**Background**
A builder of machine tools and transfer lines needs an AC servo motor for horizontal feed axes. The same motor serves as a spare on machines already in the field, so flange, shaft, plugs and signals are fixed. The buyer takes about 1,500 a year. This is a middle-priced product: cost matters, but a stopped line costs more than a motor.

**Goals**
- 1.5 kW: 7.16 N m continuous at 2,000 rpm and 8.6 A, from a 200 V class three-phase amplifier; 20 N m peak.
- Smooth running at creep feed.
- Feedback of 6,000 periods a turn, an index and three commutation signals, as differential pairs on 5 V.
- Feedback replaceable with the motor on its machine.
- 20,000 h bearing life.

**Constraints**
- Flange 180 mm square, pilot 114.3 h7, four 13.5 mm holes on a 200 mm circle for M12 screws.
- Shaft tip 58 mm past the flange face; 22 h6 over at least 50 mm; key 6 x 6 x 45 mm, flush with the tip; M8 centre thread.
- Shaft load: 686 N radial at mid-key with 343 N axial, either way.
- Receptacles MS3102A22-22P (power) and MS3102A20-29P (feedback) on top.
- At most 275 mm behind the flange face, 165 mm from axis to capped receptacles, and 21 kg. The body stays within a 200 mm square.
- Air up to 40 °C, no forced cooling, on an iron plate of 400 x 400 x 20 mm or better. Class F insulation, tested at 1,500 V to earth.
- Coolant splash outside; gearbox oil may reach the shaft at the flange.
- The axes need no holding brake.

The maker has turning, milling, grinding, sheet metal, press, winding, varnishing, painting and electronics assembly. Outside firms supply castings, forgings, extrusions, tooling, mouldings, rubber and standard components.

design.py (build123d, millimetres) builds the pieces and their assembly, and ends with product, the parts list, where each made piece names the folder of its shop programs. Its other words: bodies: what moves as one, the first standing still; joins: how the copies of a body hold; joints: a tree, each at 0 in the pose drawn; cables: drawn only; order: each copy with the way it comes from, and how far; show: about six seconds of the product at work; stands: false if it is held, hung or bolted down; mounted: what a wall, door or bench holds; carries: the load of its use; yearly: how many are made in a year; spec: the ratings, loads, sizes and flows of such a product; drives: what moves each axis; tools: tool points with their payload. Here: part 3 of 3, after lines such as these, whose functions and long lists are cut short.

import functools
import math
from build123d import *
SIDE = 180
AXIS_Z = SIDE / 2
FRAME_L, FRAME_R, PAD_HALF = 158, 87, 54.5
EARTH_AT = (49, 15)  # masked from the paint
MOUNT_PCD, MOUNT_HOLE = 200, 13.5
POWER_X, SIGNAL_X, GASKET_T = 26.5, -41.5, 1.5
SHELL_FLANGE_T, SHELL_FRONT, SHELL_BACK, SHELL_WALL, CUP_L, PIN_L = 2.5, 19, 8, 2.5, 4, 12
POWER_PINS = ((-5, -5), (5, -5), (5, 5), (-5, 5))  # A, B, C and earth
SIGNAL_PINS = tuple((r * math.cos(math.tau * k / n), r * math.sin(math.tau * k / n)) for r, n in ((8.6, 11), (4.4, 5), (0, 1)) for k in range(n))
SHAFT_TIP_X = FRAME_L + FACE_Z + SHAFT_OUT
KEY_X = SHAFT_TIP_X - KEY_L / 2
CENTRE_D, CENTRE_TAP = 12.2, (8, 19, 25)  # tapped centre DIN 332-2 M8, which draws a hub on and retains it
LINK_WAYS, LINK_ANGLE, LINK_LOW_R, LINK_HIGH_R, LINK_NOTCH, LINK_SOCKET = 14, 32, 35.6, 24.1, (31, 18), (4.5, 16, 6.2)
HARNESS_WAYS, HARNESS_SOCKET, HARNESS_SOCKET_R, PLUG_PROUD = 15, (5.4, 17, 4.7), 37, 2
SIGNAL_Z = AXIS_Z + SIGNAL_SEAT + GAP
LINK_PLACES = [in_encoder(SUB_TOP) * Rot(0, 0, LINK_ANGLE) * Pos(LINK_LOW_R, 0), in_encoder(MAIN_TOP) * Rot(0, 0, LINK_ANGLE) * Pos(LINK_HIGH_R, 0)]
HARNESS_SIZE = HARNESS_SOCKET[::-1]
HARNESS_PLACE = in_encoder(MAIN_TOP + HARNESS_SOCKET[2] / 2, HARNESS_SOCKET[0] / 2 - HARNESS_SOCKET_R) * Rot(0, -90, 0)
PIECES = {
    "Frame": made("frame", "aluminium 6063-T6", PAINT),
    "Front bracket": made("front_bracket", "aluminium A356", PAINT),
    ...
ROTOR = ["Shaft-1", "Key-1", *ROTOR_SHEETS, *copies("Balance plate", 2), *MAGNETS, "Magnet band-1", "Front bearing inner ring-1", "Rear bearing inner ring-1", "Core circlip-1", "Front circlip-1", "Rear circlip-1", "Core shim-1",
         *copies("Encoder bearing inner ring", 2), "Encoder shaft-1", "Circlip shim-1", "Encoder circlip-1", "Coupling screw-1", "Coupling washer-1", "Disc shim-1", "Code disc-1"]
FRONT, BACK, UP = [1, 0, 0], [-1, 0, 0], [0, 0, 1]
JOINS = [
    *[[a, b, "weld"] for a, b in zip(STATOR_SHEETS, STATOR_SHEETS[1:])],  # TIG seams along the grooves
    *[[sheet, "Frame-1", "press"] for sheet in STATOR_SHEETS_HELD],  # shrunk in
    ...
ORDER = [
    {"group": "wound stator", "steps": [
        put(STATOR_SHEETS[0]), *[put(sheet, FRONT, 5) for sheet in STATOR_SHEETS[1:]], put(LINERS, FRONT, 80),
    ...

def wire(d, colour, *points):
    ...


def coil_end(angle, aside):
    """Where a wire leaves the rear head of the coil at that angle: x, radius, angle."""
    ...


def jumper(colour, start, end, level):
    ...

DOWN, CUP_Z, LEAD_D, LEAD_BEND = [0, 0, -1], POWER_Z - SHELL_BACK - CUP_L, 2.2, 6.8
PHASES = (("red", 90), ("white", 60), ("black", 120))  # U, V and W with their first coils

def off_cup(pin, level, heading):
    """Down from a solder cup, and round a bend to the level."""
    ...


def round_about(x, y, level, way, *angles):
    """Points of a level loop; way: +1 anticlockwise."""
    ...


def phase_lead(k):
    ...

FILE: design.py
def earth_lead():
    (px, py), level, centre = POWER_PINS[3], SIDE + 2, EARTH_AT[0] - LEAD_BEND
    return wire(LEAD_D, "green", *off_cup((px, py), level, 0), *round_about(centre - 2 * LEAD_BEND, py - LEAD_BEND, level, -1, 0),
                *round_about(centre, -py, level, 1, 180, 270, 360), ((EARTH_AT[0], EARTH_AT[1] - 10, level), [0, 1, 0]))


def point_on(place, x, y, z):
    return tuple((place * Pos(x, y, z)).position)


def harness_wire(k):
    start = point_on(HARNESS_PLACE, 0, k - (HARNESS_WAYS - 1) / 2, HARNESS_SIZE[2] + PLUG_PROUD)
    x, y = sorted(SIGNAL_PINS[:HARNESS_WAYS], key=lambda p: p[1] * math.copysign(1, point_on(HARNESS_PLACE, 0, 1, 0)[1]))[k]
    end = (SIGNAL_X + x, y, SIGNAL_Z - SHELL_BACK - CUP_L)
    slack = ((start[0] + end[0]) / 2 - 9, (start[1] + end[1]) / 2, (start[2] + end[2]) / 2 - 2)
    return wire(0.7, ("red", "black", "blue", "yellow", "green", "white", "orange", "grey")[k // 2], (start, UP), (slack, UP), (end, UP))


def link_wire(k):
    low, high = (point_on(place, 0, k - (LINK_WAYS - 1) / 2, LINK_SOCKET[2] + PLUG_PROUD) for place in LINK_PLACES)
    arch = (LINK_LOW_R - LINK_HIGH_R) / 2
    top = (high[0] - arch, (low[1] + high[1]) / 2, (low[2] + high[2]) / 2)
    return wire(0.7, "grey", (low, BACK), ((high[0], *low[1:]), BACK), (top, [0, (high[1] - low[1]) / (2 * arch), (high[2] - low[2]) / (2 * arch)]), (high, FRONT))


# Supply rails. The amplifier, with its breaker, overload trip, contactor and stop button, stands in the machine's cabinet and protects the winding.
# - Power: three phases, 200 V class, 8.6 A rated and 22 A peak, from the amplifier on pins A, B and C of the power receptacle. A 1.5 mm2 lead takes each through the
#   grommet to its first coil, jumpers put the phase's four coils in series, and the last three coils meet in the star point; all are laced to the end turns.
#   Pin D goes to the earth screw on the frame.
# - Encoder: 5 V, 0.15 A, from the amplifier on the signal receptacle. The harness takes 5 V, 0 V, screen and six line-driver pairs (A, B, Z, U, V, W) to the main board,
#   which feeds the lamp; the link takes 5 V, 0 V and six complementary pairs between it and the detector board.
CABLES = [
    *[phase_lead(k) for k in range(3)],
    earth_lead(),
    *[jumper(colour, coil_end(first + 90 * k, 10), coil_end(first + 90 * k + 90, -10), 12.5 if (first + 90 * k) % 60 else 10) for colour, first in PHASES for k in range(3)],
    jumper("yellow", coil_end(330, 3), coil_end(360, 8), 7.5), jumper("yellow", coil_end(360, 12), coil_end(390, 14), 7.5),
    *[harness_wire(k) for k in range(HARNESS_WAYS)], *[link_wire(k) for k in range(LINK_WAYS)],
]

product = {
    "name": "AC servo motor 1.5 kW",
    "yearly": 1500,
    "pieces": PIECES,
    "bodies": {"stator": ["Frame-1"], "rotor": ROTOR},
    "joins": JOINS,
    "joints": [{"name": "shaft", "type": "hinge", "on": "stator", "moves": "rotor", "at": [FRAME_L, 0, AXIS_Z], "axis": [1, 0, 0]}],
    # Rated speed is 2000 rpm. All coils drive all magnets; one of each is named
    "drives": [{"joint": "shaft", "by": ["Inner coil-1", "Magnet-1"], "rated": 7.16, "peak": 20, "speed": 12000, "brake": False}],
    "tools": [{"on": "Shaft-1", "at": [KEY_X, 0, AXIS_Z], "payload_kg": 70}],
    "cables": CABLES,
    "order": ORDER,
    "show": [{"move": {"shaft": 90}, "seconds": 0.8}, {"move": {"shaft": -90}, "seconds": 1}, {"move": {"shaft": 1080}, "seconds": 2.4, "steady": True}, {"move": {"shaft": 0}, "seconds": 2}],
    "carries": [{"on": ["Shaft-1"], "newtons": 686}],
    "stands": False,
    "mounted": ["Front bracket-1"],
    "spec": {"grams": 19000, "volts": 200, "watts": 1500, "mates": [["Front bracket-1", f"PCD {MOUNT_PCD}"], ["Shaft-1", f"M{CENTRE_TAP[0]}"]],
             "loads": [{"on": "Shaft-1", "newtons": 343, "way": BACK, "at": [SHAFT_TIP_X, 0, AXIS_Z]}, {"joint": "shaft", "newton_metres": 20}]},
}
